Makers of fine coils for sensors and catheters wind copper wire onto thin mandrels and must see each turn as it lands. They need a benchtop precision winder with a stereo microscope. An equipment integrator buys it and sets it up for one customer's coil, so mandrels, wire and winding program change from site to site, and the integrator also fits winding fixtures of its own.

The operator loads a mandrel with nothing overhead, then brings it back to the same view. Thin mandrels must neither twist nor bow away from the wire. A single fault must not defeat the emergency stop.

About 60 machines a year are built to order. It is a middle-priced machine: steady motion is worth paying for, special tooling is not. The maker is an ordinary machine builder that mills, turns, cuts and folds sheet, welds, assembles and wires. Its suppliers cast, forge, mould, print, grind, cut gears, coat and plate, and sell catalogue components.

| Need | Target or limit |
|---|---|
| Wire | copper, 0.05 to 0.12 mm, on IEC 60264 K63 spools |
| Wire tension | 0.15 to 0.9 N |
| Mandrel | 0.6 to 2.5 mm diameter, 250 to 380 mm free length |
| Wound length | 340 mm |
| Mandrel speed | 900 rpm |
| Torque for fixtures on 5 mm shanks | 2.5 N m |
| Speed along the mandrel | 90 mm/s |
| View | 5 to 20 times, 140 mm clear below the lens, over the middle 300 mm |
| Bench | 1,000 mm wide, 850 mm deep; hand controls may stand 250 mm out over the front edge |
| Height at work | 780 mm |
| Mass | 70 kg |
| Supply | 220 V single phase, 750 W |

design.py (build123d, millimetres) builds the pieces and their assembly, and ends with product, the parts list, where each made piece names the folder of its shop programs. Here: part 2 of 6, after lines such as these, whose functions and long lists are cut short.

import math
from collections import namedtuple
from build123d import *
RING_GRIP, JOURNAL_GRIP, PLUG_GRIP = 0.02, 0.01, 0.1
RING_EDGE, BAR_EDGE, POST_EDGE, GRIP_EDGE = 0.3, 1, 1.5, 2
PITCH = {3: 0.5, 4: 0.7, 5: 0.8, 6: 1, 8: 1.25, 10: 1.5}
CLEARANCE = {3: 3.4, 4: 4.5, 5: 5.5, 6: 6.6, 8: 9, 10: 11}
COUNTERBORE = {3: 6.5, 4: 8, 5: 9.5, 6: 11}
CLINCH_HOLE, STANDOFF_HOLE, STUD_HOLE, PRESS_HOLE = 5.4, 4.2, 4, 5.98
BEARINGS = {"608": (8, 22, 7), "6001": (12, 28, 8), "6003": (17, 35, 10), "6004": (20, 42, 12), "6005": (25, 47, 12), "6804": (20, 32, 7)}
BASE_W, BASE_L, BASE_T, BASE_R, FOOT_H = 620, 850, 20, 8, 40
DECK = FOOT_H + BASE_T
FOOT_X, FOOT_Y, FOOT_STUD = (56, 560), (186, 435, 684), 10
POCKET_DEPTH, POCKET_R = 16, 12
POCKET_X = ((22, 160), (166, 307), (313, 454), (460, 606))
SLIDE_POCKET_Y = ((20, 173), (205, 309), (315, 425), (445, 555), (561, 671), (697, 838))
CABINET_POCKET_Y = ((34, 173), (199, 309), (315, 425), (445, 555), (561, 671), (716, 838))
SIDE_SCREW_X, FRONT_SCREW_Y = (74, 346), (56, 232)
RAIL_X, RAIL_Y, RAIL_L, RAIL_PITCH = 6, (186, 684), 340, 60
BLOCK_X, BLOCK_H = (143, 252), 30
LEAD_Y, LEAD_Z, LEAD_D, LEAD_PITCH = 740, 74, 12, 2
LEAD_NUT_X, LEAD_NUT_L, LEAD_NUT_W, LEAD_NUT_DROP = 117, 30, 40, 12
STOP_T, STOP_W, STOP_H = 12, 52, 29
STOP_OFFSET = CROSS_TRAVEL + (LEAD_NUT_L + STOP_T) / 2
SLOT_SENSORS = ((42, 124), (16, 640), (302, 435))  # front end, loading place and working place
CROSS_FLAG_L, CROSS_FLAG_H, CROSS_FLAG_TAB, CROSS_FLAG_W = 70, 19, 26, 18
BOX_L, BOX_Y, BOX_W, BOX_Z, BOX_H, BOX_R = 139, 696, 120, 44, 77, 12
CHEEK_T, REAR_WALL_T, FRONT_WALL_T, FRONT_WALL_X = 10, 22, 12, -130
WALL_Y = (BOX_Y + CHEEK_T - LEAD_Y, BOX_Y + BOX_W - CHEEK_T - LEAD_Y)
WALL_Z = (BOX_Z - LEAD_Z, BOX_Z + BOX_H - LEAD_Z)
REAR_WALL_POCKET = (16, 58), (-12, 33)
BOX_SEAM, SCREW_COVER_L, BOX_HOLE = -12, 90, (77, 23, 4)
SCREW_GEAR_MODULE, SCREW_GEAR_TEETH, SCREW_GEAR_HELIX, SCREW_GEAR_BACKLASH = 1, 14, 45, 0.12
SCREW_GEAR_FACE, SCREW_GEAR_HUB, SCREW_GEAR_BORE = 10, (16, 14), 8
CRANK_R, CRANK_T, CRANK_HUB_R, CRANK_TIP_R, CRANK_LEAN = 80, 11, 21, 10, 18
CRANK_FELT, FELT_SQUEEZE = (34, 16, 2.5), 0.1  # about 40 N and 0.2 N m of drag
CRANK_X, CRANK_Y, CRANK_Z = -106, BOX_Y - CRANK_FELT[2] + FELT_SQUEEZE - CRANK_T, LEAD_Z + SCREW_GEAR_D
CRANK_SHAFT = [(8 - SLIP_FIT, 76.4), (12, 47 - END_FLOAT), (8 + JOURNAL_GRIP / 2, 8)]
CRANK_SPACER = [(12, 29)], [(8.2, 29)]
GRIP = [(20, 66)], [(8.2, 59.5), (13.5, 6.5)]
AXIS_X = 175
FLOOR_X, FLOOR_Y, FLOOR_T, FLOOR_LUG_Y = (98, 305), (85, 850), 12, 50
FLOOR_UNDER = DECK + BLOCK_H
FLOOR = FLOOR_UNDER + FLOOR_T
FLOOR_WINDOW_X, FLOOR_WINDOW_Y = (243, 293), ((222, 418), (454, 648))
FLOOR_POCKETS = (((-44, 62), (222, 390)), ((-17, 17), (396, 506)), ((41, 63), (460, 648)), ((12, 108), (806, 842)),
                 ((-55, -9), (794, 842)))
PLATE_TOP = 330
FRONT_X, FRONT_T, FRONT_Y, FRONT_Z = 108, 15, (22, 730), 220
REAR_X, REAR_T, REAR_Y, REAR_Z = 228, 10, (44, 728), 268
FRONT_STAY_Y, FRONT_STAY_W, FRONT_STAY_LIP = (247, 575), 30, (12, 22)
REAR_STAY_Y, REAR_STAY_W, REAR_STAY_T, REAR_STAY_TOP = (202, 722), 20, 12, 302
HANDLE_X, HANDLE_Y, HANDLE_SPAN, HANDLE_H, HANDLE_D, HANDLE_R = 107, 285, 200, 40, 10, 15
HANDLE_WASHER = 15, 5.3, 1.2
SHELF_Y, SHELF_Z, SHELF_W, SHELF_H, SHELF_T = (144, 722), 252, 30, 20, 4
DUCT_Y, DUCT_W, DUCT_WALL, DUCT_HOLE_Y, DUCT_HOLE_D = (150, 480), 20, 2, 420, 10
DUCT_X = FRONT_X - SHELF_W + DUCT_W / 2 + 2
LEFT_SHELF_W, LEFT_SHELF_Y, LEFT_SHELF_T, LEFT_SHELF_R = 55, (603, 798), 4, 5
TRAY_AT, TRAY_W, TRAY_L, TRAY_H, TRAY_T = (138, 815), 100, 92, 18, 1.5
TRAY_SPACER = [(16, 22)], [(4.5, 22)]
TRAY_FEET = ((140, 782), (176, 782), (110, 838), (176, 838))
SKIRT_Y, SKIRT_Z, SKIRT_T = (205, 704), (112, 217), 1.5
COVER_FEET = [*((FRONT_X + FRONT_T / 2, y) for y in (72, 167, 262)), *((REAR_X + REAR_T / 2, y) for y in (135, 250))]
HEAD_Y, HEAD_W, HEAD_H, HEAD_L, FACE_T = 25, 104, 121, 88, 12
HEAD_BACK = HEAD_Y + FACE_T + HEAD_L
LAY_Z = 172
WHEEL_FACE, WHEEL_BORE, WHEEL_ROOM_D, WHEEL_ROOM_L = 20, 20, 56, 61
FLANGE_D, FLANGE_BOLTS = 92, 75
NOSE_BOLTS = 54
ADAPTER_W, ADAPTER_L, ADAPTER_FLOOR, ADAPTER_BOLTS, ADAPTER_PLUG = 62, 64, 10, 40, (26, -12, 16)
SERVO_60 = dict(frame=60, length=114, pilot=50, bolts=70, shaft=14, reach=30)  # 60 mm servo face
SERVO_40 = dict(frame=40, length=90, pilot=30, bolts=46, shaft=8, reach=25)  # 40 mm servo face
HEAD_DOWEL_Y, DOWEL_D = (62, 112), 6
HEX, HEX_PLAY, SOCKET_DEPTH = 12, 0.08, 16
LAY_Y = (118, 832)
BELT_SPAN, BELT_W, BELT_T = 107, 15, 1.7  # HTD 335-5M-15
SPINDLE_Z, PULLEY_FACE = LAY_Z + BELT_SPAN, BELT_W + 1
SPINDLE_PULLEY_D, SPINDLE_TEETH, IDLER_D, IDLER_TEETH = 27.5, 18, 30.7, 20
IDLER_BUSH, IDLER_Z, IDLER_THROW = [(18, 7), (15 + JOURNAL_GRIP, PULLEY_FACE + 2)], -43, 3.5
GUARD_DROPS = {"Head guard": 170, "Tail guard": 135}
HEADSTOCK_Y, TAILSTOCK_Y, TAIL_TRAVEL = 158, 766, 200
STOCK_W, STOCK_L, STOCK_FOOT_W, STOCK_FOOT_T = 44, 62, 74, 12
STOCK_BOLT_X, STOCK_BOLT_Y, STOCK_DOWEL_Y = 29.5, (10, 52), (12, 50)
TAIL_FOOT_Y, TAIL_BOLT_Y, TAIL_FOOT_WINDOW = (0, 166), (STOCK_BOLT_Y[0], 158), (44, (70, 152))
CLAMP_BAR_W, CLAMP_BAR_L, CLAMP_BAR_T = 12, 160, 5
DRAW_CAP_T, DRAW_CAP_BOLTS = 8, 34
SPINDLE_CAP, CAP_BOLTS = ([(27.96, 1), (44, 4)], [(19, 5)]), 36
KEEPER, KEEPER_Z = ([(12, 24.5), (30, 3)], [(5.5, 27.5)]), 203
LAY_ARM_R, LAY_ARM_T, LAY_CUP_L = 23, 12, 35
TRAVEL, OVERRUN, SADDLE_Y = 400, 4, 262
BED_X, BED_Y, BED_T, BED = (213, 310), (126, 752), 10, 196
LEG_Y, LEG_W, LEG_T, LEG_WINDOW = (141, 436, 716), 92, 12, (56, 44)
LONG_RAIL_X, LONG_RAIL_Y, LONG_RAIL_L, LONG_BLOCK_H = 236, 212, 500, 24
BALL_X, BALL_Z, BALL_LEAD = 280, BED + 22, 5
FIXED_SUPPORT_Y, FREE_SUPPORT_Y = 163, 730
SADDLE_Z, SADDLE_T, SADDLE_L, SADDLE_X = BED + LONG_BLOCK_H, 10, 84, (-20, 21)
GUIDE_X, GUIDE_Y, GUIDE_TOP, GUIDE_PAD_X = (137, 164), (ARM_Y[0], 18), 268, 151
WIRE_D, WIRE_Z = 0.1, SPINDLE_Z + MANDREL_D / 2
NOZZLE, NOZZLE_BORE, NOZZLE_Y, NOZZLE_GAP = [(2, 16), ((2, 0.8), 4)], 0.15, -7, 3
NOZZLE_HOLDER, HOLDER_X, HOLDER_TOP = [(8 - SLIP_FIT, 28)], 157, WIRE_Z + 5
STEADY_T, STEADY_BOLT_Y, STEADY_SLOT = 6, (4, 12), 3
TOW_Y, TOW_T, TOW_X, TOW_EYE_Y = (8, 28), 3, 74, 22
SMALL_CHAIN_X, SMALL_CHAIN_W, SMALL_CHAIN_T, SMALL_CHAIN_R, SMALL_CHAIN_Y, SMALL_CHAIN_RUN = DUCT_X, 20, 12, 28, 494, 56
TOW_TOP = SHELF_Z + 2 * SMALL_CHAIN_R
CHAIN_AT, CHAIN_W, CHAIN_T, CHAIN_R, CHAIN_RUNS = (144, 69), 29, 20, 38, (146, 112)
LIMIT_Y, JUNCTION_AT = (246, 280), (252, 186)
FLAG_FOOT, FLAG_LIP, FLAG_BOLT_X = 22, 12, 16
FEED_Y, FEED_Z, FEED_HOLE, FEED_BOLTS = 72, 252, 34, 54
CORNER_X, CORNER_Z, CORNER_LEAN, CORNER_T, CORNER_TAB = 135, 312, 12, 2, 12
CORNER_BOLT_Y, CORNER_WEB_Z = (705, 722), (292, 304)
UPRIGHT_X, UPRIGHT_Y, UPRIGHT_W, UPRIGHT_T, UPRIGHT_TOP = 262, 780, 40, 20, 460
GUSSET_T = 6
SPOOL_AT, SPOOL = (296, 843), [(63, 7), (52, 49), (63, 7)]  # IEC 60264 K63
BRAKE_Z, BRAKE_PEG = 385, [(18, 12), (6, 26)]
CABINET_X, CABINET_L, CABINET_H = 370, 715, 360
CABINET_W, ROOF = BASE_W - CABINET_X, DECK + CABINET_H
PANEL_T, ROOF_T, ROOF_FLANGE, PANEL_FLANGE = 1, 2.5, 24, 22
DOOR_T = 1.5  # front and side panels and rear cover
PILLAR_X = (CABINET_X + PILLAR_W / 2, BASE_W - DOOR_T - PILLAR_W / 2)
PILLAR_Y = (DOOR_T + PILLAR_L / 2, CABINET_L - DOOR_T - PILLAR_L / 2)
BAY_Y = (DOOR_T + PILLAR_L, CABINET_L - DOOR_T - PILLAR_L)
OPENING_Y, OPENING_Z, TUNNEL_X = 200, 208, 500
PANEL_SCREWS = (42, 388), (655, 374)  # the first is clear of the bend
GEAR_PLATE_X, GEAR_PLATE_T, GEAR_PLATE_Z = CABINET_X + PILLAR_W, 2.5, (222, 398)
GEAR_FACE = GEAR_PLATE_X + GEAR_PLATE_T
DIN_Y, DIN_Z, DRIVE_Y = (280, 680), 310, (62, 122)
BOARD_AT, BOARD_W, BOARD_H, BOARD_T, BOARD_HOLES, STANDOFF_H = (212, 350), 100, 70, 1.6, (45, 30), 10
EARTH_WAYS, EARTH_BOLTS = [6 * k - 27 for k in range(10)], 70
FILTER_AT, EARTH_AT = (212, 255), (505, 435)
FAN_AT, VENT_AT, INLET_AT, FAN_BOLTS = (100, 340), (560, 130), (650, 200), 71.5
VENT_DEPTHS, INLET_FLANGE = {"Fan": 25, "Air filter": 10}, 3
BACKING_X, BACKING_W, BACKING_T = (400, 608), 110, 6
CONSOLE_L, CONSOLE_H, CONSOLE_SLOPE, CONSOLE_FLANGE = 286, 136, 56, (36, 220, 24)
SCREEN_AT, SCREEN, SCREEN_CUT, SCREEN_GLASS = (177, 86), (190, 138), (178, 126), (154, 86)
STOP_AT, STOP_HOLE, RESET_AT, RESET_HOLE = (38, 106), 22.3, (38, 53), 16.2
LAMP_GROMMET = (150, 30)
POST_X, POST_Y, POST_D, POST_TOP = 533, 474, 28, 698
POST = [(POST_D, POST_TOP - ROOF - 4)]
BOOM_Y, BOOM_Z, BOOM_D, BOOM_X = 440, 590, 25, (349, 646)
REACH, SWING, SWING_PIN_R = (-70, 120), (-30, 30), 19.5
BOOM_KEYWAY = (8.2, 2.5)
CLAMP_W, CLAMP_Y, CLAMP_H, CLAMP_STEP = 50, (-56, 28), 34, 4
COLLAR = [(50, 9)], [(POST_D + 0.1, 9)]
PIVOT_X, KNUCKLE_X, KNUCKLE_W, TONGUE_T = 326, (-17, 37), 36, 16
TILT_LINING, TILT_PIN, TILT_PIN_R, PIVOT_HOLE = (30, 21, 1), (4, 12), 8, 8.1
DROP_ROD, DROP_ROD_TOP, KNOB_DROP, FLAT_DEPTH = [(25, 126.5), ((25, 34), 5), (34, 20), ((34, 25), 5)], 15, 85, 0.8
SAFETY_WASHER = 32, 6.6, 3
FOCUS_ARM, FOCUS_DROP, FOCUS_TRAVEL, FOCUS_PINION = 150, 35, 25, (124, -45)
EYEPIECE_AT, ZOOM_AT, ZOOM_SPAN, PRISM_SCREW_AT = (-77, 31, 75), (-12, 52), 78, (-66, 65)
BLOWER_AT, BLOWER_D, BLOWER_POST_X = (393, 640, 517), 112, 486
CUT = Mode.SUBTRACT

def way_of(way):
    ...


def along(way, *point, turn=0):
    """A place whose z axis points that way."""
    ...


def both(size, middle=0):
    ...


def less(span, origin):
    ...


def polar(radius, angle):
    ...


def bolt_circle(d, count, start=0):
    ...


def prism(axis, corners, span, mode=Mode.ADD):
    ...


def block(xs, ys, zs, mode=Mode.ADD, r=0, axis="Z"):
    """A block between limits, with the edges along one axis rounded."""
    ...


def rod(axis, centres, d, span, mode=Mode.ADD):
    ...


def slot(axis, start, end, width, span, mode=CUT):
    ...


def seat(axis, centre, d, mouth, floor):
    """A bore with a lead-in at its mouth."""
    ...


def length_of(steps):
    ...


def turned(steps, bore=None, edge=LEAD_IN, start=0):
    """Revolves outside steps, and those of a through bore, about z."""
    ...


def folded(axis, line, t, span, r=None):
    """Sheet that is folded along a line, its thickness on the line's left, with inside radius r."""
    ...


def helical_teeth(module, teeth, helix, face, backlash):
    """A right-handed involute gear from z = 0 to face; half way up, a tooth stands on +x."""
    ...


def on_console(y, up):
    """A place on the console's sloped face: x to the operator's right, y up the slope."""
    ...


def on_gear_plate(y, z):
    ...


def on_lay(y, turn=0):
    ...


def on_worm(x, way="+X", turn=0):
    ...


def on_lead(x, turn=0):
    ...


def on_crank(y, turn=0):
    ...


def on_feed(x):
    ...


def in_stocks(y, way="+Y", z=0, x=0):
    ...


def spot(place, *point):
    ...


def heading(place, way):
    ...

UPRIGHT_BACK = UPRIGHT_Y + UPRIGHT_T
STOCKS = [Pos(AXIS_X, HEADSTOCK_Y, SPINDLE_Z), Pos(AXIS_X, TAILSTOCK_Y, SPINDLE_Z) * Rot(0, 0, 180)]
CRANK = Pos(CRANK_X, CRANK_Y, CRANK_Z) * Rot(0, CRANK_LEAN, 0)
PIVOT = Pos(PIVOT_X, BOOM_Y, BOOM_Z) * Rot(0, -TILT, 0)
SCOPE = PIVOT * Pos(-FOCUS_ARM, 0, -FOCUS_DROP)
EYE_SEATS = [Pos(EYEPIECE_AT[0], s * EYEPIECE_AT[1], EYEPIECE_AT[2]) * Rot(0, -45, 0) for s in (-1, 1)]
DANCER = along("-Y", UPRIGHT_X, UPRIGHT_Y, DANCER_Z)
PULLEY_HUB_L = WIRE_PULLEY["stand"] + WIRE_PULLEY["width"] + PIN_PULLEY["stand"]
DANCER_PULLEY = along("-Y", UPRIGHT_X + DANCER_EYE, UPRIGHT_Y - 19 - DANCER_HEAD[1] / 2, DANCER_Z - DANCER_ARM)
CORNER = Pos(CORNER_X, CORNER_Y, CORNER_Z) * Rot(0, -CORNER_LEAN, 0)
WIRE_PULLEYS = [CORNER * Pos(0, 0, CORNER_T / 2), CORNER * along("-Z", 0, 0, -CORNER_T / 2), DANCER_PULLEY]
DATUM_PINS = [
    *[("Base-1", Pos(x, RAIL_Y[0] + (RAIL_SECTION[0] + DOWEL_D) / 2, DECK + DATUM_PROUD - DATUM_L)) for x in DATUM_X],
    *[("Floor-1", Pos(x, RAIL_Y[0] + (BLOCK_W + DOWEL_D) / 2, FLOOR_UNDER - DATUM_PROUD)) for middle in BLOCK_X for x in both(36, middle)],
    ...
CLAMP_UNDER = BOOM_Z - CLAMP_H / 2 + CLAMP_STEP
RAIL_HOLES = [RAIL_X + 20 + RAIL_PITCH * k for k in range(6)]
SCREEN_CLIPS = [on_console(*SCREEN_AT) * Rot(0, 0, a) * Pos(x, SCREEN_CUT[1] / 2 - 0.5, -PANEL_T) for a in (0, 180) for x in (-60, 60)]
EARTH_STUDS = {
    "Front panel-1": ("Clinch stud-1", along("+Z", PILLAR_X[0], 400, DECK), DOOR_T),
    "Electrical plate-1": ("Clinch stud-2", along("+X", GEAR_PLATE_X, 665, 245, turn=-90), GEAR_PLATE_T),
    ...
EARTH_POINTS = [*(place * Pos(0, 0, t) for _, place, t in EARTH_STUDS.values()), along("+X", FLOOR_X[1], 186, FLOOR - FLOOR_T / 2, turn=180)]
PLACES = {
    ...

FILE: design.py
    "Contactor": [on_gear_plate(522, DIN_Z)],
    "Breaker": [on_gear_plate(572, DIN_Z)],
    "Terminal block": [on_gear_plate(635, DIN_Z)],
    "Line filter": [on_gear_plate(*FILTER_AT)],
    "Interface board": [on_gear_plate(*BOARD_AT) * Pos(0, 0, STANDOFF_H - GEAR_PLATE_T)],
    "Standoff": [on_gear_plate(*BOARD_AT) * Pos(a * BOARD_HOLES[0], b * BOARD_HOLES[1], -GEAR_PLATE_T) for a in (-1, 1) for b in (-1, 1)],
    "Earth bar": [Pos(*EARTH_AT, DECK)],
    "Toothed washer": [*(Pos(x, EARTH_AT[1], DECK + 9) for x in both(EARTH_BOLTS, EARTH_AT[0])), *EARTH_POINTS],
    **{kind: [place for stud, place, _ in EARTH_STUDS.values() if stud.startswith(kind)] for kind in ("Clinch stud", "Weld stud")},
    "Earth lug": [place * Pos(0, 0, 0.5) for place in EARTH_POINTS],
    "Earth nut": [place * Pos(0, 0, 1.3) for place in EARTH_POINTS[:-1]],
    "Fan": [along("-X", BASE_W - DOOR_T, *FAN_AT)],
    "Air filter": [along("-X", BASE_W - DOOR_T, *VENT_AT)],
    "Mains inlet": [along("-X", BASE_W, *INLET_AT)],
    "Console": [Pos(CABINET_X, 0, ROOF)],
    "Console right side": [Pos(CABINET_X, 0, ROOF)],
    "Console left side": [Pos(CABINET_X, CONSOLE_L, ROOF)],
    "Lamp grommet": [along("+Y", CABINET_X + LAMP_GROMMET[0], CONSOLE_L - PANEL_T, ROOF + LAMP_GROMMET[1])],
    "Touchscreen": [on_console(*SCREEN_AT)],
    "Screen glass": [on_console(*SCREEN_AT)],
    "Screen clip": SCREEN_CLIPS,
    "Stop button": [on_console(*STOP_AT)],
    "Stop guard": [on_console(*STOP_AT)],
    "Stop contacts": [on_console(*STOP_AT) * Pos(0, 0, -PANEL_T)],
    "Reset button": [on_console(*RESET_AT)],
    "Reset nut": [on_console(*RESET_AT) * Pos(0, 0, -PANEL_T - 3)],
    "Post foot": [Pos(POST_X, POST_Y, ROOF)],
    "Post": [Pos(POST_X, POST_Y, POST_TOP - length_of(POST))],
    "Collar": [Pos(POST_X, POST_Y, CLAMP_UNDER - length_of(COLLAR[0]))],
    "Stop pin": [Pos(POST_X, POST_Y + SWING_PIN_R, CLAMP_UNDER - 8)],
    "Tilt pin": [PIVOT * along("+Y", 0, -(TONGUE_T + TILT_PIN[1]) / 2, -TILT_PIN_R)],
    "Tilt lining": [PIVOT * along(way, 0, y, 0) for way, y in zip(("-Y", "+Y"), both(TONGUE_T))],
    "Safety washer": [PIVOT * along("-Z", 0, 0, DROP_ROD_TOP - length_of(DROP_ROD))],
    "Boom bush": [along(way, x, BOOM_Y, BOOM_Z) for way, x in zip(("+X", "-X"), both(CLAMP_W, POST_X))],
    "Cross clamp": [Pos(POST_X, POST_Y, BOOM_Z)],
    "Boom": [along("+X", BOOM_X[0], BOOM_Y, BOOM_Z)],
    "Boom plug": [along("+X", BOOM_X[1], BOOM_Y, BOOM_Z)],
    "Stop ring": [along("+X", POST_X + CLAMP_W / 2 - REACH[0], BOOM_Y, BOOM_Z)],
    "Knuckle": [Pos(PIVOT_X, BOOM_Y, BOOM_Z)],
    "Lever washer": [along("-Y", PIVOT_X, BOOM_Y - KNUCKLE_W / 2, BOOM_Z)],
    "Drop rod": [PIVOT * Pos(0, 0, DROP_ROD_TOP - length_of(DROP_ROD))],
    "Focus block": [SCOPE],
    "Focus carrier": [SCOPE],
    "Focus knobs": [SCOPE * along("+Y", FOCUS_PINION[0], 0, FOCUS_PINION[1])],
    "Microscope": [SCOPE],
    "Eyepiece": [SCOPE * eye for eye in EYE_SEATS],
    "Zoom knobs": [SCOPE * along("+Y", ZOOM_AT[0], 0, ZOOM_AT[1])],
    "Ring light": [SCOPE * Pos(0, 0, -66)],
    "Blower": [along("-Y", *BLOWER_AT)],
    "Blower stand": [Pos(BLOWER_POST_X, BLOWER_AT[1], ROOF)],
}
BEARING_PLACES = {
    "608": [on_lead(FRONT_WALL_X), on_lead(-7), on_lead(LEAD_NUT_X + STOP_OFFSET - 4), on_crank(BOX_Y + CHEEK_T - 7), on_crank(BOX_Y + BOX_W - CHEEK_T)],
    "6001": [on_worm(5 - HEAD_W / 2), on_worm(HEAD_W / 2 - 13), *in_stocks(2), *in_stocks(STOCK_L - 9)],
    "6003": [on_lay(LAY_Y[1] - BEARINGS["6003"][2])],
    "6004": [on_lay(HEAD_Y + FACE_T + WHEEL_ROOM_L)],
    "6005": [on_lay(HEAD_Y + 11)],
    "6804": in_stocks(0, z=-BELT_SPAN)[1:],
}
PLACES.update({f"Bearing {size} {ring}": places for size, places in BEARING_PLACES.items() for ring in ("inner", "outer")})


# ---------------------------------------------------------------- screws and their holes
Fixing = namedtuple("Fixing", "d length way heads grip through into sunk clinch screws nuts")
Thread = namedtuple("Thread", "mouth way d depth")
FIXINGS = {}


def place_of(copy):
    piece, _, number = copy.rpartition("-")
    return PLACES[piece][int(number) - 1]


def another(piece, place):
    PLACES.setdefault(piece, []).append(place)
    return f"{piece}-{len(PLACES[piece])}"


def fix(name, screw, way, heads, grip, through, into, sunk=0, clinch=0):
    """Screws that go in one way. heads: where they bear; grip: from there to the tapped piece; sunk: depth of the
    counterbore; clinch: thickness of the sheet whose clinch nuts they go into."""
    d, length = (int(v) for v in screw.rpartition("M")[2].split("x"))
    way, heads = way_of(way), [Vector(h) for h in heads]
    screws = [another(screw, Location(Plane(h, z_dir=-way))) for h in heads]
    nuts = [another("Clinch nut", Location(Plane(h + way * (grip + clinch), z_dir=way))) for h in heads if clinch]
    FIXINGS.setdefault(name, []).append(Fixing(d, length, way, heads, grip, through, into, sunk, clinch, screws, nuts))


def pinch(name, screw, way, tip, wall, into):
    """A screw whose tip bears on a shaft, through a wall of that thickness."""
    length = int(screw.rpartition("x")[2])
    fix(name, screw, way, [Vector(tip) - way_of(way) * length], length - wall, [], into)


def bolt(name, screw, way, heads, grip, through):
    """Screws that go right through, with nuts behind."""
    for head in heads:
        nut = another("Nut " + screw.split()[-1].partition("x")[0], Location(Plane(Vector(head) + way_of(way) * grip, z_dir=way_of(way))))
        fix(name, screw, way, [head], grip, through, nut)


def grid(xs, ys, zs):
    xs, ys, zs = (v if isinstance(v, (list, tuple)) else [v] for v in (xs, ys, zs))
    return [(x, y, z) for x in xs for y in ys for z in zs]


def pattern(place, points, z):
    return [spot(place, x, y, z) for x, y in points]


def screws_at(piece):
    """Each screw that meets a copy of the piece, once, in the piece's own coordinates."""
    found = {}
    for f in (f for group in FIXINGS.values() for f in group):
        for copy in (c for c in [*f.through, f.into] if c.rpartition("-")[0] == piece):
            back = place_of(copy).inverse()
            for head in f.heads:
                at, way = spot(back, *head), heading(back, f.way)
                found.setdefault(tuple(round(v, 2) for v in (*at, *way)), (f, copy, at, way))
    return found.values()


def threads_in(piece):
    return [Thread(at + way * f.grip, way, f.d, math.ceil(2 * (f.length - f.grip + 2 * PITCH[f.d])) / 2)
            for f, copy, at, way in screws_at(piece) if copy == f.into and not f.clinch]


def drilled(mouth, way, d, depth):
    """The room that a twist drill leaves."""
    return [Solid.make_cylinder(d / 2, depth, Plane(mouth, z_dir=way)), Solid.make_cone(d / 2, 0, 0.3 * d, Plane(mouth + way * depth, z_dir=way))]


def tapped(part, thread):
    """The room of a tapped hole; it goes through where the drill would leave only a skin."""
    mouth, way, d, depth = thread
    pilot = depth + 2.5 * PITCH[d]
    if part.is_inside(mouth + way * (pilot + 0.3 * d + 0.8)) and part.is_inside(mouth + way * depth):
        return [Solid.make_cylinder(d / 2, depth, Plane(mouth, z_dir=way)), *drilled(mouth, way, round(d - PITCH[d], 1), pilot)]
    exits = [(point - mouth).dot(way) for point, _ in part.find_intersection_points(Axis(mouth, way))]
    return [Solid.make_cylinder(d / 2, min([e for e in exits if e > 0.5], default=depth) + 1, Plane(mouth, z_dir=way))]


def screw_holes(piece, part, spare=()):
    """Cuts the clearance holes, counterbores and threads of all the screws and studs that meet the piece."""
    rooms = [room for thread in [*threads_in(piece), *spare] for room in tapped(part, thread)]
    for f, copy, at, way in screws_at(piece):
        if copy != f.into:
            rooms.append(Solid.make_cylinder(CLEARANCE[f.d] / 2, f.grip, Plane(at, z_dir=way)))
            if f.sunk and copy == f.through[0]:
                rooms.append(Solid.make_cylinder(COUNTERBORE[f.d] / 2, f.sunk, Plane(at, z_dir=-way)))
        elif f.clinch:
            rooms.append(Solid.make_cylinder(CLINCH_HOLE / 2, f.clinch, Plane(at + way * f.grip, z_dir=way)))
    for copy, (stud, place, t) in EARTH_STUDS.items():
        if copy == f"{piece}-1" and stud.startswith("Clinch"):
            rooms.append(Solid.make_cylinder(STUD_HOLE / 2, t, Plane(place_of(copy).inverse() * place)))
    add(rooms, mode=CUT)


# Base: these screws hold the transport brackets, and afterwards close their holes
fix("base edges", "Button screw M5x10", "+Y", grid(SIDE_SCREW_X, 0, DECK - BASE_T / 2), 0, [], "Base-1")
fix("base edges", "Button screw M5x10", "+X", grid(0, FRONT_SCREW_Y, DECK - BASE_T / 2), 0, [], "Base-1")

# Cross slide
fix("near rail", "Cap screw M5x20", "-Z", grid(RAIL_HOLES, RAIL_Y[0], DECK + 9), 9, ["Cross rail-1"], "Base-1", sunk=8.5)
# The far rail is tightened last, from below, screw by screw as the carriage is run along it, and so comes to lie parallel.
fix("far rail", "Cap screw M6x16", "+Z", grid(RAIL_HOLES, RAIL_Y[1], DECK - 8), 8, ["Base-1"], "Far rail-1", sunk=BASE_T - 8)
for n, place in enumerate(PLACES["Cross block"], 1):
    fix("blocks", "Cap screw M5x12", "-Z", [spot(place, *p) for p in grid(both(36), both(32), BLOCK_H + 6.5)], 6.5, ["Floor-1"], f"Cross block-{n}", sunk=5.5)
for n, place in enumerate(PLACES["Cross stop"], 1):
    fix(f"cross stop {n}", "Cap screw M5x12", "+Z", pattern(place, [(0, -18), (0, 18)], POCKET_DEPTH - BASE_T), BASE_T - POCKET_DEPTH, ["Base-1"], f"Cross stop-{n}")
for n, (x, y) in enumerate(SLOT_SENSORS, 1):
    fix(f"slot sensor {n}", "Cap screw M3x8", "-Z", grid(x + 8, both(20, y), DECK + 3), 3, [f"Slot sensor-{n}"], "Base-1")
    fix("cross flags", "Button screw M3x6", "+Z", pattern(place_of(f"Cross flag-{n}"), [(50, 11), (64, 11)], -PANEL_T), PANEL_T, [f"Cross flag-{n}"], "Floor-1")
fix("lead nut", "Cap screw M5x16", "-Z", grid(both(16, LEAD_NUT_X), both(26, LEAD_Y), FLOOR - 5.5), 6.5, ["Floor-1"], "Lead nut-1", sunk=5.5)
fix("chain foot", "Button screw M3x6", "-Z", grid(both(12, CHAIN_AT[0] + CHAIN_RUNS[0] - 13), CHAIN_AT[1] - CHAIN_R, DECK + 2), 2, ["Drag chain-1"], "Base-1")
fix("chain head", "Button screw M3x10", "+Z", grid(both(12, CHAIN_AT[0] + CHAIN_RUNS[1] - 13), CHAIN_AT[1] + CHAIN_R, FLOOR_UNDER - 3), 3, ["Drag chain-1"], "Floor-1")

# Crank box
FRONT_WALL_MIDDLE, BOX_MIDDLE, BOX_TOP = FRONT_WALL_X + FRONT_WALL_T / 2, BOX_Y + BOX_W / 2, BOX_Z + BOX_H
fix("rear wall", "Cap screw M6x25", "+X", grid(-15, both(56, BOX_MIDDLE), DECK - 7.5), 15, ["Rear wall-1"], "Base-1", sunk=REAR_WALL_T - 15)
for cheek, way, y in (("Near cheek", "+Y", BOX_Y + 4.5), ("Far cheek", "-Y", BOX_Y + BOX_W - 4.5)):
    for wall, x in (("Front wall-1", FRONT_WALL_MIDDLE), ("Rear wall-1", -15)):
        fix(cheek.lower(), "Cap screw M4x12", way, grid(x, y, (BOX_Z + 7, BOX_TOP - 7)), CHEEK_T - 4.5, [f"{cheek}-1"], wall, sunk=4.5)
for way, z in (("-Z", BOX_TOP + PANEL_T), ("+Z", BOX_Z - PANEL_T)):
    fix("crank cover", "Button screw M3x6", way, [(FRONT_WALL_MIDDLE + 2, BOX_MIDDLE, z)], PANEL_T, ["Crank cover-1"], "Front wall-1")
fix("crank cover", "Button screw M3x6", "+Z", [(-REAR_WALL_T / 2, BOX_MIDDLE, BOX_Z - PANEL_T)], PANEL_T, ["Crank cover-1"], "Rear wall-1")
fix("screw cover", "Button screw M3x8", "-Z", grid(BOX_SEAM / 2, both(60, BOX_MIDDLE), BOX_TOP + ROOF_T), ROOF_T, ["Lead screw cover-1"], "Rear wall-1")
pinch("gear", "Set screw M4x5", heading(place_of("Helical gear-2"), "-X"), spot(place_of("Helical gear-2"), 3.5, 0, 15), 4.5, "Helical gear-2")
pinch("crank arm", "Set screw M5x16", heading(CRANK, "-X"), spot(CRANK, 3.5, CRANK_T / 2, 0), CRANK_HUB_R - 3.5, "Crank arm-1")

# Head
fix("head", "Cap screw M6x16", "+Z", grid(both(60, AXIS_X), HEAD_DOWEL_Y, FLOOR - 5.5), 5.5, ["Floor-1"], "Head block-1", sunk=6.5)
fix("face plate", "Cap screw M4x12", "+Y", grid(both(84, AXIS_X), HEAD_Y + 6, (FLOOR + 8, FLOOR + HEAD_H - 8)), 6, ["Face plate-1"], "Head block-1", sunk=6)
fix("bearing flange", "Cap screw M5x12", "+Y", pattern(on_lay(HEAD_Y), bolt_circle(FLANGE_BOLTS, 8, 22.5), 7.5), 4.5, ["Bearing flange-1"], "Head block-1", sunk=7.5)
fix("nose", "Cap screw M4x10", "+X", pattern(on_worm(-HEAD_W / 2), bolt_circle(NOSE_BOLTS, 4, 45), -3.5), 3.5, ["Nose-1"], "Head block-1", sunk=4.5)
fix("adapter", "Cap screw M4x16", "-X", pattern(on_worm(HEAD_W / 2), bolt_circle(ADAPTER_BOLTS, 4, 45), ADAPTER_FLOOR), ADAPTER_FLOOR, ["Motor adapter-1"], "Head block-1")
fix("spindle motor", "Cap screw M5x16", "-X", pattern(place_of("Spindle motor-1"), bolt_circle(SERVO_60["bolts"], 4, 45), -6), 6, ["Spindle motor-1"], "Motor adapter-1")
for name, screw, y, wall, into in (("lay shaft", "Set screw M4x4", HEAD_BACK + 4.5, 4, "Wheel shaft-1"), ("lay pulley", "Set screw M4x6", HEADSTOCK_Y - 4.5, 7, "Lay pulley-1")):
    pinch(name, screw, heading(on_lay(y, 30), "+X"), spot(on_lay(y, 30), -HEX / 2, 0, 0), wall, into)
fix("lay arm", "Cap screw M5x16", "-Y", grid(both(24, UPRIGHT_X), UPRIGHT_BACK + 6.5, LAY_Z), 6.5, ["Lay arm-1"], "Upright-1", sunk=LAY_ARM_T - 6.5)

# Headstock and tailstock
STOCK_FEET = "Stock foot-1", "Tail foot-1"
for n, place in enumerate(PLACES["Spindle cap"], 1):
    fix(f"cap {n}", "Button screw M3x10", heading(place, "-Z"), pattern(place, bolt_circle(CAP_BOLTS, 4, 45), 5), 4, [f"Spindle cap-{n}"], f"Stock-{2 - n % 2}")
fix("draw cap", "Cap screw M3x12", "+Y", [spot(place_of("Draw cap-1"), *p) for p in grid(both(DRAW_CAP_BOLTS), both(DRAW_CAP_BOLTS), 4.5)], 4.5, ["Draw cap-1"], "Stock-2",
    sunk=DRAW_CAP_T - 4.5)
for n, stock in enumerate(STOCKS, 1):
    fix(f"stock {n}", "Cap screw M5x16", "+Z", [spot(stock, *p) for p in grid(both(26), STOCK_BOLT_Y, FLOOR + 5.5 - SPINDLE_Z)], 6.5, [STOCK_FEET[n - 1]], f"Stock-{n}", sunk=5.5)
    place = place_of(f"Spindle pulley-{n}")
    pinch(f"pulley {n}", "Set screw M4x6", heading(place, "-X"), spot(place, 5.3, 0, 10), SPINDLE_PULLEY_D / 2 - 5.3, f"Spindle pulley-{n}")
    place, grip = place_of(f"Idler bush-{n}"), length_of(IDLER_BUSH)
    fix(f"idler {n}", "Cap screw M5x35", heading(place, "-Z"), [spot(place, IDLER_THROW, 0, grip)], grip, [f"Idler bush-{n}"], f"Stock-{n}")
for n, guard in enumerate(GUARD_DROPS, 1):
    fix("guards", "Button screw M4x8", "-Z", pattern(STOCKS[n - 1], [(-16, 15), (16, 15)], STOCK_W / 2 + PANEL_T), PANEL_T, [f"{guard}-1"], f"Stock-{n}")
fix("headstock", "Cap screw M5x20", "-Z", grid(both(2 * STOCK_BOLT_X, AXIS_X), [HEADSTOCK_Y + y for y in STOCK_BOLT_Y], FLOOR + 9), 9, ["Stock foot-1"], "Floor-1", sunk=3)
for n, x in enumerate(both(2 * STOCK_BOLT_X, AXIS_X), 1):
    fix("tailstock", "Cap screw M5x20", "-Z", grid(x, [TAILSTOCK_Y - y for y in TAIL_BOLT_Y], FLOOR + 9), 15, ["Tail foot-1"], f"Clamp bar-{n}", sunk=3)
fix("keeper", "Button screw M5x35", "-Y", [(AXIS_X, TAILSTOCK_Y + length_of(KEEPER[0]), KEEPER_Z)], length_of(KEEPER[0]), [], "Stock-2")

# Traverse
LEG_BOLTS = both(74, BED_X[0] + LEG_W / 2)
for n, y in enumerate(LEG_Y, 1):
    fix("legs", "Cap screw M5x16", "+Z", grid(LEG_BOLTS, y, FLOOR - 6.5), 6.5, ["Floor-1"], f"Bed leg-{n}", sunk=5.5)
    fix("bed", "Cap screw M5x12", "-Z", grid(LEG_BOLTS, y, BED - 5.5), BED_T - 5.5, ["Bed-1"], f"Bed leg-{n}", sunk=5.5)
fix("long rail", "Cap screw M4x16", "-Z", grid(LONG_RAIL_X, [LONG_RAIL_Y + 10 + RAIL_PITCH * k for k in range(9)], BED + 7.2), 7.2, ["Long rail-1"], "Bed-1", sunk=5.3)
fix("fixed support", "Cap screw M5x35", "-Z", grid(both(46, BALL_X), both(13, FIXED_SUPPORT_Y + 12.5), BED + 26), 26, ["Fixed support-1"], "Bed-1", sunk=6.5)
fix("free support", "Cap screw M5x35", "-Z", grid(both(46, BALL_X), FREE_SUPPORT_Y + 10, BED + 26), 26, ["Free support-1"], "Bed-1", sunk=6.5)
fix("motor plate", "Cap screw M4x12", "+Y", grid(both(24, BALL_X), BED_Y[0] - 5.5, BED - BED_T / 2), 5.5, ["Motor plate-1"], "Bed-1", sunk=4.5)
fix("traverse motor", "Cap screw M4x12", "+Y", pattern(place_of("Traverse motor-1"), bolt_circle(SERVO_40["bolts"], 4, 45), -6), 6, ["Traverse motor-1"], "Motor plate-1")
for n, place in enumerate(PLACES["Long block"], 1):
    fix("saddle", "Cap screw M4x10", "-Z", pattern(place, [(0, -13), (0, 13)], LONG_BLOCK_H + 5.5), 5.5, ["Saddle-1"], f"Long block-{n}", sunk=4.5)
fix("nut bracket", "Cap screw M4x12", "-Z", grid((BALL_X - 48, BALL_X - 34), both(16, SADDLE_Y), SADDLE_Z + SADDLE_T + 5.5), 5.5, ["Nut bracket-1"], "Saddle-1", sunk=4.5)
fix("ball nut", "Cap screw M4x16", "+Y", pattern(place_of("Ball nut-1"), bolt_circle(32, 4, 45), -10), 10, ["Ball nut-1"], "Nut bracket-1")
for n, (place, host) in enumerate(zip(PLACES["Traverse flag"], ("Nut bracket-1", "Stock-2")), 1):
    fix(f"traverse flag {n}", "Button screw M3x6", heading(place, "-Z"), pattern(place, [(FLAG_BOLT_X, -8), (FLAG_BOLT_X, 8)], PANEL_T), PANEL_T,
        [f"Traverse flag-{n}"], host)
fix("guide post", "Cap screw M4x12", "+Z", grid(GUIDE_X[0] + 9, (SADDLE_Y - 8, SADDLE_Y + 11), SADDLE_Z + 4.5), 5.5, ["Saddle-1"], "Guide post-1", sunk=4.5)
fix("tow arm", "Cap screw M3x8", "-Z", grid(both(6, GUIDE_X[0] + 6), SADDLE_Y + TOW_Y[0] + 5, GUIDE_TOP + TOW_T), TOW_T, ["Tow arm-1"], "Guide post-1")
fix("steady", "Button screw M3x12", "-Z", grid(HOLDER_X, [SADDLE_Y + y for y in STEADY_BOLT_Y], SPINDLE_Z + STEADY_T / 2), STEADY_T, [], "Guide post-1")
pinch("nozzle holder", "Set screw M4x4", "+Y", (HOLDER_X, SADDLE_Y + NOZZLE_Y - 4, GUIDE_TOP), NOZZLE_Y - 4 - GUIDE_Y[0], "Guide post-1")
pinch("nozzle", "Set screw M3x4", "-Z", (HOLDER_X, SADDLE_Y + NOZZLE_Y, WIRE_Z + 1), HOLDER_TOP - WIRE_Z - 1, "Nozzle holder-1")
for n, (place, host) in enumerate(zip(PLACES["Limit sensor"], ("Rear plate-1", "Rear plate-1", "Saddle-1")), 1):
    fix(f"limit {n}", "Cap screw M3x12", heading(place, "-Z"), pattern(place, [(-8, 0), (8, 0)], 7.5), 7.5, [f"Limit sensor-{n}"], host)

# Plates and what hangs on them
for n, y in enumerate(FRONT_STAY_Y, 1):
    fix("front stays", "Cap screw M5x16", "+Z", grid(FRONT_X + 13, both(16, y), FLOOR - 6.5), 6.5, ["Floor-1"], f"Front stay-{n}", sunk=5.5)
    fix("front plate", "Cap screw M4x16", "-X", grid(FRONT_X + FRONT_T + 7.5, both(16, y), FRONT_Z + 11), 7.5, [f"Front stay-{n}"], "Front plate-1", sunk=4.5)
    fix("skirt", "Cap screw M4x25", "+X", grid(FRONT_X + 6, y, both(70, sum(SKIRT_Z) / 2)), FRONT_T + FRONT_STAY_LIP[0] - 6, [f"Front stay-{n}"], "Skirt-1",
        sunk=6, clinch=SKIRT_T)
for n, y in enumerate(REAR_STAY_Y, 1):
    fix("rear stays", "Cap screw M4x12", "+Z", grid(both(10, REAR_X + REAR_T + REAR_STAY_W / 2), y, BED - 5.5), 5.5, ["Bed-1"], f"Rear stay-{n}", sunk=4.5)
    fix("rear plate", "Cap screw M4x12", "+X", grid(REAR_X + 4.5, y, (REAR_Z + 8, REAR_Z + 24)), 5.5, ["Rear plate-1"], f"Rear stay-{n}", sunk=4.5)
fix("junction box", "Cap screw M3x8", "-Z", grid(JUNCTION_AT[0], both(56, JUNCTION_AT[1]), FLOOR + 3), 3, ["Junction box-1"], "Floor-1")
fix("handle", "Cap screw M5x16", "+Z", grid(HANDLE_X, (HANDLE_Y, HANDLE_Y + HANDLE_SPAN), FLOOR - 6.5), 6.5 + HANDLE_WASHER[2], ["Floor-1"], "Handle-1", sunk=5.5)
fix("chain shelf", "Button screw M4x10", "+X", grid(FRONT_X - SHELF_T, (160, 340, 520, 700), SHELF_Z - 12), SHELF_T, ["Chain shelf-1"], "Front plate-1")
fix("duct", "Cap screw M3x6", "+Z", grid(DUCT_X, (175, 380), SHELF_Z - SHELF_T - DUCT_WALL), DUCT_WALL, ["Cable duct-1"], "Chain shelf-1", sunk=DUCT_W - DUCT_WALL)
fix("small chain foot", "Cap screw M3x6", "-Z", grid(both(9, DUCT_X), SMALL_CHAIN_Y - SMALL_CHAIN_RUN + 10, SHELF_Z + 2), 2, ["Small drag chain-1"], "Chain shelf-1")
fix("small chain head", "Button screw M3x5", "-Z", grid(both(9, DUCT_X), SADDLE_Y + sum(TOW_Y) / 2, TOW_TOP + 2), 2, ["Small drag chain-1"], "Tow arm-1")
fix("left shelf", "Button screw M4x12", "+Z", grid(FRONT_X + FRONT_T / 2, (615, 665, 715), FRONT_Z - LEFT_SHELF_T), LEFT_SHELF_T, ["Left shelf-1"], "Front plate-1")
TRAY_GRIP = length_of(TRAY_SPACER[0]) + TRAY_T
fix("tray", "Cap screw M4x30", "-Z", [(x, y, FLOOR + TRAY_GRIP) for x, y in TRAY_FEET], TRAY_GRIP, ["Tray-1"], "Floor-1")
for feet, plate in ((COVER_FEET[:3], "Front plate-1"), (COVER_FEET[3:], "Rear plate-1")):
    fix("cover spacers", "Button screw M4x25", "-Z", [(x, y, PLATE_TOP + 16) for x, y in feet], 16, [], plate)
fix("feed motor", "Cap screw M3x8", "-X", [spot(on_feed(0), *p) for p in grid(both(31), both(31), -3.5)], 3.5, ["Feed flange-1"], "Feed motor face-1", sunk=3.5)
fix("feed flange", "Button screw M3x12", "+X", pattern(on_feed(0), bolt_circle(FEED_BOLTS, 4), -7), 7, ["Feed flange-1"], "Front plate-1")
pinch("capstan", "Set screw M4x4", "-Y", spot(on_feed(0), 2, 0, 10), 5, "Capstan-1")
fix("upright", "Cap screw M6x16", "+Z", grid(both(24, UPRIGHT_X), UPRIGHT_Y + UPRIGHT_T / 2, FLOOR - 5.5), 5.5, ["Floor-1"], "Upright-1", sunk=6.5)
fix("gusset", "Cap screw M4x12", "-Y", grid(UPRIGHT_X + 13, UPRIGHT_BACK + GUSSET_T, (225, 315, 405)), GUSSET_T, ["Gusset-1"], "Upright-1")
fix("brake peg", "Button screw M4x12", "+Y", [(SPOOL_AT[0], UPRIGHT_BACK, BRAKE_Z)], GUSSET_T, ["Gusset-1"], "Brake peg-1")
fix("spool peg", "Cap screw M5x20", "+Z", [(*SPOOL_AT, FLOOR_UNDER)], FLOOR_T, ["Floor-1"], "Spool peg-1")
fix("dancer", "Cap screw M3x12", "+Y", pattern(DANCER, [(-8, -8), (8, 8)], 7), 7, ["Dancer sensor-1"], "Upright-1", sunk=7)
fix("dancer pulley", "Button screw M3x12", "+Y", [spot(DANCER_PULLEY, 0, 0, PULLEY_HUB_L)], PULLEY_HUB_L, [], "Dancer head-1")
fix("pulley bracket", "Button screw M4x8", "-X", grid(FRONT_X + FRONT_T + CORNER_T, CORNER_BOLT_Y, sum(CORNER_WEB_Z) / 2), CORNER_T, ["Pulley bracket-1"], "Front plate-1")
bolt("corner pulleys", "Button screw M3x20", heading(CORNER, "-Z"), [spot(WIRE_PULLEYS[0], 0, 0, PULLEY_HUB_L)], 2 * PULLEY_HUB_L + CORNER_T, ["Pulley bracket-1"])

# Cabinet
for n, (y, inward, face) in enumerate(zip(PILLAR_Y, ("+Y", "-Y"), (0, CABINET_L)), 1):
    for pillar, x, inset in ((f"Front pillar-{n}", PILLAR_X[0], 3), (f"Rear pillar-{n}", PILLAR_X[1], -3)):
        fix("pillars", "Cap screw M6x25", "+Z", grid(x, both(14, y), DECK - 13), 13, ["Base-1"], pillar, sunk=7)
        fix("roof", "Button screw M4x8", "-Z", [(x, y, ROOF)], ROOF_T, ["Roof-1"], pillar)
        fix(f"side {n}", "Button screw M4x8", inward, grid(x + inset, face, (DECK + 31, DECK + 291)), DOOR_T, [f"Side panel-{n}"], pillar)
    fix("front panel", "Button screw M4x8", -way_of(inward), grid(PILLAR_X[0], BAY_Y[n - 1] + way_of(inward).Y * DOOR_T, (245, 375)), DOOR_T, ["Front panel-1"], f"Front pillar-{n}")
    fix("electrical plate", "Cap screw M4x10", "-X", grid(GEAR_FACE, y, (GEAR_PLATE_Z[0] + 10, GEAR_PLATE_Z[1] - 10)), GEAR_PLATE_T, ["Electrical plate-1"], f"Front pillar-{n}")
    fix("rear cover", "Button screw M4x8", "-X", grid(BASE_W, y, (DECK + 15, DECK + CABINET_H / 2, ROOF - 25)), DOOR_T, ["Rear cover-1"], f"Rear pillar-{n}")
fix("roof front", "Button screw M4x8", "+X", grid(CABINET_X, (96, 434, 590), ROOF - 14), DOOR_T, ["Front panel-1"], "Roof-1", clinch=ROOF_T)  # clear of the bend
bolt("panel screws", "Button screw M4x6", "+X", [(CABINET_X, y, z) for y, z in PANEL_SCREWS], DOOR_T, ["Front panel-1"])
fix("roof rear", "Button screw M4x8", "-X", grid(BASE_W, both(230, CABINET_L / 2), ROOF - 14), DOOR_T, ["Rear cover-1"], "Roof-1", clinch=ROOF_T)
fix("panel foot", "Button screw M4x6", "-Z", grid(PILLAR_X[0], (260, 435, 610), DECK + DOOR_T), DOOR_T, ["Front panel-1"], "Base-1")
fix("tunnel", "Button screw M4x8", "-Z", grid(TUNNEL_X + 13, (16, 186), DECK + PANEL_T), PANEL_T, ["Motor tunnel-1"], "Base-1")
fix("earth bar", "Cap screw M4x16", "-Z", [spot(place, 0, 0, 0.5) for place in PLACES["Toothed washer"][:2]], 9.5, ["Earth bar-1"], "Base-1")
fix("carriage earth", "Button screw M4x8", "-X", [spot(EARTH_POINTS[-1], 0, 0, 1.3)], 1.3, [], "Floor-1")
for piece, points, grip in (("Spindle drive", [(0, -76), (0, 76)], 4), ("Traverse drive", [(0, -76), (0, 76)], 4),
                            ("Line filter", [(-42, 0), (42, 0)], 2), ("DIN rail", [(10, 0), (200, 0), (390, 0)], 1)):
    fix("electrics", f"Button screw M4x{6 + 2 * (grip // 2)}", "-X", pattern(place_of(f"{piece}-1"), points, grip), grip, [f"{piece}-1"], "Electrical plate-1",
        clinch=GEAR_PLATE_T)
for n, place in enumerate(PLACES["Standoff"], 1):
    fix("board", "Button screw M3x6", "-X", [spot(place, 0, 0, STANDOFF_H + BOARD_T)], BOARD_T, [], f"Standoff-{n}")
for (piece, depth), screw in zip(VENT_DEPTHS.items(), ("Button screw M4x35", "Button screw M4x16")):
    bolt("vents", screw, "-X", [spot(place_of(f"{piece}-1"), *p) for p in grid(both(FAN_BOLTS), both(FAN_BOLTS), -DOOR_T)], DOOR_T + depth, ["Rear cover-1", f"{piece}-1"])
bolt("inlet", "Button screw M3x8", "-X", pattern(place_of("Mains inlet-1"), [(-20, 0), (20, 0)], -INLET_FLANGE), INLET_FLANGE + DOOR_T, ["Mains inlet-1", "Rear cover-1"])
for side, y in (("right", 14), ("left", CONSOLE_L - 14)):
    fix(f"console {side}", "Button screw M4x6", "+Z", grid((CABINET_X + 52, CABINET_X + 204), y, ROOF - ROOF_T), ROOF_T, ["Roof-1"], f"Console {side} side-1", clinch=PANEL_T)
for n, place in enumerate(SCREEN_CLIPS, 1):
    fix("screen", "Cap screw M3x8", heading(place, "+Z"), [spot(place, 0, -8, -29)], 2, [f"Screen clip-{n}"], "Touchscreen-1")

# Microscope stand
fix("backing plate", "Button screw M4x8", "-Z", grid((BACKING_X[0] + 12, BACKING_X[1] - 12), both(BACKING_W - 24, POST_Y), ROOF), ROOF_T, ["Roof-1"], "Backing plate-1")
fix("post", "Cap screw M10x30", "+Z", [(POST_X, POST_Y, ROOF - ROOF_T - BACKING_T)], ROOF_T + BACKING_T + 4, ["Backing plate-1", "Roof-1"], "Post-1")
fix("blower", "Cap screw M6x16", "+Z", [(BLOWER_POST_X, BLOWER_AT[1], ROOF - ROOF_T)], ROOF_T, ["Roof-1"], "Blower stand-1")
pinch("collar", "Set screw M5x10", "-X", (POST_X + POST_D / 2, POST_Y, CLAMP_UNDER - 4.5), 11, "Collar-1")
pinch("swing", "Clamp lever M8x16", "-Y", (POST_X, POST_Y + POST_D / 2, BOOM_Z + CLAMP_STEP / 2), CLAMP_Y[1] - POST_D / 2, "Cross clamp-1")
PLACES["Clamp lever M8x16"] = [along("+Y", *place_of("Clamp lever M8x16-1").position)]
KEYWAY_Y = BOOM_Y - BOOM_D / 2 + BOOM_KEYWAY[1]
pinch("reach", "Hand screw M8x20", "+Y", (POST_X, KEYWAY_Y, BOOM_Z), KEYWAY_Y - POST_Y - CLAMP_Y[0], "Cross clamp-1")
pinch("knuckle", "Set screw M5x6", "-Z", (BOOM_X[0] + 8, BOOM_Y, BOOM_Z + BOOM_D / 2 - FLAT_DEPTH), (KNUCKLE_W - BOOM_D) / 2 + FLAT_DEPTH, "Knuckle-1")
# The lever draws both cheeks onto the tongue's linings: 3 N m on it holds 11 N m, where the head's weight takes 2.7.
fix("tilt", "Clamp lever M8x40", "+Y", [spot(place_of("Lever washer-1"), 0, 0, 1.6)], (KNUCKLE_W + TONGUE_T) / 2 + TILT_LINING[2] + 1.6, [], "Knuckle-1")
PLACES["Clamp lever M8x40"] = [place_of("Lever washer-1") * Pos(0, 0, 1.6) * Rot(0, 0, 62)]
fix("safety washer", "Cap screw M6x16", heading(PIVOT, "+Z"), [spot(place_of("Safety washer-1"), 0, 0, SAFETY_WASHER[2])], SAFETY_WASHER[2], [], "Drop rod-1")
pinch("focus block", "Clamp knob M8x20", heading(PIVOT, "-X"), spot(PIVOT, 12.5 - FLAT_DEPTH, 0, -KNOB_DROP), 13.5 + FLAT_DEPTH, "Focus block-1")
pinch("microscope", "Set screw M4x4", "+Y", spot(SCOPE, 0, -37.95, -2), 5.05, "Focus carrier-1")


# ---------------------------------------------------------------- base and cross slide
FOOT_THREADS = [Thread(Vector(x, y, -BASE_T), way_of("+Z"), 8, FOOT_STUD + 2.5) for x in FOOT_X for y in FOOT_Y]


def datum_holes(copy, t):
    """Reamed holes for the datum pins of a plate that has its top at z = 0."""
    rod("Z", [tuple(place.position - place_of(copy).position)[:2] for host, place in DATUM_PINS if host == copy], PRESS_HOLE, (-t, 0), CUT)


def make_base():
    with BuildPart() as base:
        block((0, BASE_W), (0, BASE_L), (-BASE_T, 0), r=BASE_R)
        for xs in POCKET_X:
            for ys in SLIDE_POCKET_Y if xs[1] < CABINET_X else CABINET_POCKET_Y:
                block(xs, ys, (-BASE_T, POCKET_DEPTH - BASE_T), CUT, POCKET_R)
        datum_holes("Base-1", BASE_T)
        screw_holes("Base", base.part, FOOT_THREADS)
    return base.part


def make_cross_stop():
    with BuildPart() as stop:
        block(both(STOP_T), both(STOP_W), (0, STOP_H))
        seat("X", (0, LEAD_Z - DECK), BEARINGS["608"][1] - RING_GRIP, -STOP_T / 2, STOP_T / 2)
        screw_holes("Cross stop", stop.part)
    return stop.part


def make_lead_nut():
    with BuildPart() as nut:
        block(both(LEAD_NUT_L), both(LEAD_NUT_W), (-LEAD_NUT_DROP, FLOOR_UNDER - LEAD_Z))
        rod("X", (0, 0), LEAD_D, both(LEAD_NUT_L), CUT)  # Tr12x2
        screw_holes("Lead nut", nut.part)
    return nut.part


def make_cross_flag():
    with BuildPart() as flag:
        folded("X", [(CROSS_FLAG_W, 0), (-PANEL_T / 2, 0), (-PANEL_T / 2, -CROSS_FLAG_H)], PANEL_T, (CROSS_FLAG_L - CROSS_FLAG_TAB, CROSS_FLAG_L))
        block((0, CROSS_FLAG_L), both(PANEL_T), (-CROSS_FLAG_H, 8 - CROSS_FLAG_H))
        screw_holes("Cross flag", flag.part)
    return flag.part


# ---------------------------------------------------------------- crank box
def bearing_608(axis, centre, face, back):
    """Seat in a face, with a shoulder that touches the outer ring only."""
    _, d, width = BEARINGS["608"]
    seat(axis, centre, d - RING_GRIP, face, face + math.copysign(width, back - face))
    rod(axis, centre, 16, (face, back), CUT)


def make_rear_wall():
    with BuildPart() as wall:
        block((-REAR_WALL_T, 0), WALL_Y, WALL_Z)
        block((-REAR_WALL_T, -5), *REAR_WALL_POCKET, CUT, 6, "X")
        bearing_608("X", (0, 0), 0, -REAR_WALL_T)
        screw_holes("Rear wall", wall.part)
    return wall.part


FRONT_WALL_REBATES = [((0, BOX_R - BOX_L - FRONT_WALL_X), WALL_Y, (z, z + 1)) for z in (WALL_Z[0], WALL_Z[1] - 1)]  # clear the cover's bends


def make_front_wall():
    with BuildPart() as wall:
        block((0, FRONT_WALL_T), WALL_Y, WALL_Z)
        for rebate in FRONT_WALL_REBATES:
            block(*rebate, CUT)
        bearing_608("X", (0, 0), 0, FRONT_WALL_T)
        screw_holes("Front wall", wall.part)
    return wall.part


def cheek(name, outward):
    with BuildPart() as plate:
        prism("Y", [(0, 0), (0, BOX_H), (-BOX_L, BOX_H, BOX_R), (-BOX_L, 0, BOX_R)], (0, outward * CHEEK_T))
        block((CRANK_X + 18, -REAR_WALL_T - 4), (0, outward * 7), (8, BOX_H - 8), CUT, 8, "Y")
        bearing_608("Y", (CRANK_X, CRANK_Z - BOX_Z), 0, outward * CHEEK_T)
        screw_holes(name, plate.part)
    return plate.part


def make_near_cheek():
    return cheek("Near cheek", -1)


def make_far_cheek():
    return cheek("Far cheek", 1)


def make_crank_cover():
    with BuildPart() as cover:
        folded("Y", [(-0.5, 0), (-BOX_L - 0.3, 0), (-BOX_L - 0.3, BOX_H), (BOX_SEAM - 0.5, BOX_H)], PANEL_T, (0, BOX_W), BOX_R)
        rod("X", BOX_HOLE[:2], BOX_HOLE[2], both(4, -BOX_L), CUT)
        screw_holes("Crank cover", cover.part)
    return cover.part


def make_lead_screw_cover():
    with BuildPart() as cover:
        block((0, SCREW_COVER_L), (0, BOX_W), (0, ROOF_T), r=2)
        screw_holes("Lead screw cover", cover.part)
    return cover.part


def make_helical_gear():
    with BuildPart() as gear:
        helical_teeth(SCREW_GEAR_MODULE, SCREW_GEAR_TEETH, SCREW_GEAR_HELIX, SCREW_GEAR_FACE, SCREW_GEAR_BACKLASH)
        rod("Z", (0, 0), SCREW_GEAR_HUB[0], (SCREW_GEAR_FACE, SCREW_GEAR_FACE + SCREW_GEAR_HUB[1]))
        rod("Z", (0, 0), SCREW_GEAR_BORE, (0, SCREW_GEAR_FACE + SCREW_GEAR_HUB[1]), CUT)
        screw_holes("Helical gear", gear.part)
    return gear.part


CRANK_FLATS = [((3.5, 5), both(8), both(7, z)) for z in (CRANK_T / 2, LEAD_Y + 10 - CRANK_Y)]  # for the set screws


def make_crank_shaft():
    with BuildPart() as shaft:
        turned(CRANK_SHAFT)
        for flat in CRANK_FLATS:
            block(*flat, CUT)
    return shaft.part


def ring(sizes, edge=RING_EDGE):
    with BuildPart() as part:
        turned(*sizes, edge=edge)
    return part.part


def make_crank_spacer():
    return ring(CRANK_SPACER)


def washer(d, hole, t):
    with BuildPart() as part:
        rod("Z", (0, 0), d, (0, t))
        rod("Z", (0, 0), hole, (0, t), CUT)
    return part.part


def make_crank_felt():
    return washer(*CRANK_FELT)


GRIP_THREAD = [Thread(Vector(0, 0, -CRANK_R), way_of("+Y"), 6, CRANK_T)]


def make_crank_arm():
    flare = math.degrees(math.asin((CRANK_HUB_R - CRANK_TIP_R) / CRANK_R))
    (hub_x, hub_z), (tip_x, tip_z) = polar(CRANK_HUB_R, -flare), polar(CRANK_TIP_R, -flare)
    with BuildPart() as arm:
        with BuildSketch(Plane.XZ):
            with BuildLine():
                hub = ThreePointArc((hub_x, hub_z), (0, CRANK_HUB_R), (-hub_x, hub_z))
                tip = ThreePointArc((-tip_x, tip_z - CRANK_R), (0, -CRANK_R - CRANK_TIP_R), (tip_x, tip_z - CRANK_R))
                Line(hub @ 1, tip @ 0)
                Line(tip @ 1, hub @ 0)
            make_face()
        extrude(amount=-CRANK_T)
        seat("Y", (0, 0), SCREW_GEAR_BORE, CRANK_T, 0)
        screw_holes("Crank arm", arm.part, GRIP_THREAD)
    return arm.part


def make_grip():
    return ring(GRIP, GRIP_EDGE)


# ---------------------------------------------------------------- carriage
def make_floor():
    (left, right), (near, far), lug = less(FLOOR_X, AXIS_X), FLOOR_Y, HEAD_W / 2
    with BuildPart() as floor:
        prism("Z", [(left, near, 3), (-lug, near, 8), (-lug, FLOOR_LUG_Y, 3), (lug, FLOOR_LUG_Y, 3), (lug, near, 8), (right, near, 3),
                    (right, far, 3), (left, far, 3)], (-FLOOR_T, 0))
        for ys in FLOOR_WINDOW_Y:
            block(less(FLOOR_WINDOW_X, AXIS_X), ys, (-FLOOR_T, 0), CUT, 10)
        for xs, ys in FLOOR_POCKETS:
            block(xs, ys, (-FLOOR_T, -4), CUT, 10)
        for y in HEAD_DOWEL_Y:
            seat("Z", (0, y), PRESS_HOLE, 0, -FLOOR_T)
        for y in STOCK_DOWEL_Y:
            seat("Z", (0, HEADSTOCK_Y + y), DOWEL_D, 0, -FLOOR_T)
        # The tailstock's dowels run in the middle slot; its clamp bars lie under the outer ones.
        slot("Z", (0, TAILSTOCK_Y - STOCK_DOWEL_Y[1] - TAIL_TRAVEL), (0, TAILSTOCK_Y - STOCK_DOWEL_Y[0]), DOWEL_D + 0.06, (-FLOOR_T, 0))
        for x in both(2 * STOCK_BOLT_X):
            first, last = TAILSTOCK_Y - TAIL_BOLT_Y[1] - TAIL_TRAVEL, TAILSTOCK_Y - TAIL_BOLT_Y[0]
            slot("Z", (x, first), (x, last), 6, (-FLOOR_T, 0))
            block(both(CLAMP_BAR_W + 1, x), (first - 12, last + 12), (-FLOOR_T, CLAMP_BAR_T + 1 - FLOOR_T), CUT, 5.5)
        datum_holes("Floor-1", FLOOR_T)
        screw_holes("Floor", floor.part)
    return floor.part


FRONT_STAY_H = FRONT_Z - FLOOR + FRONT_STAY_LIP[1]
FRONT_STAY_SEAT = (0, FRONT_T), both(FRONT_STAY_W), (FRONT_Z - FLOOR, FRONT_STAY_H)
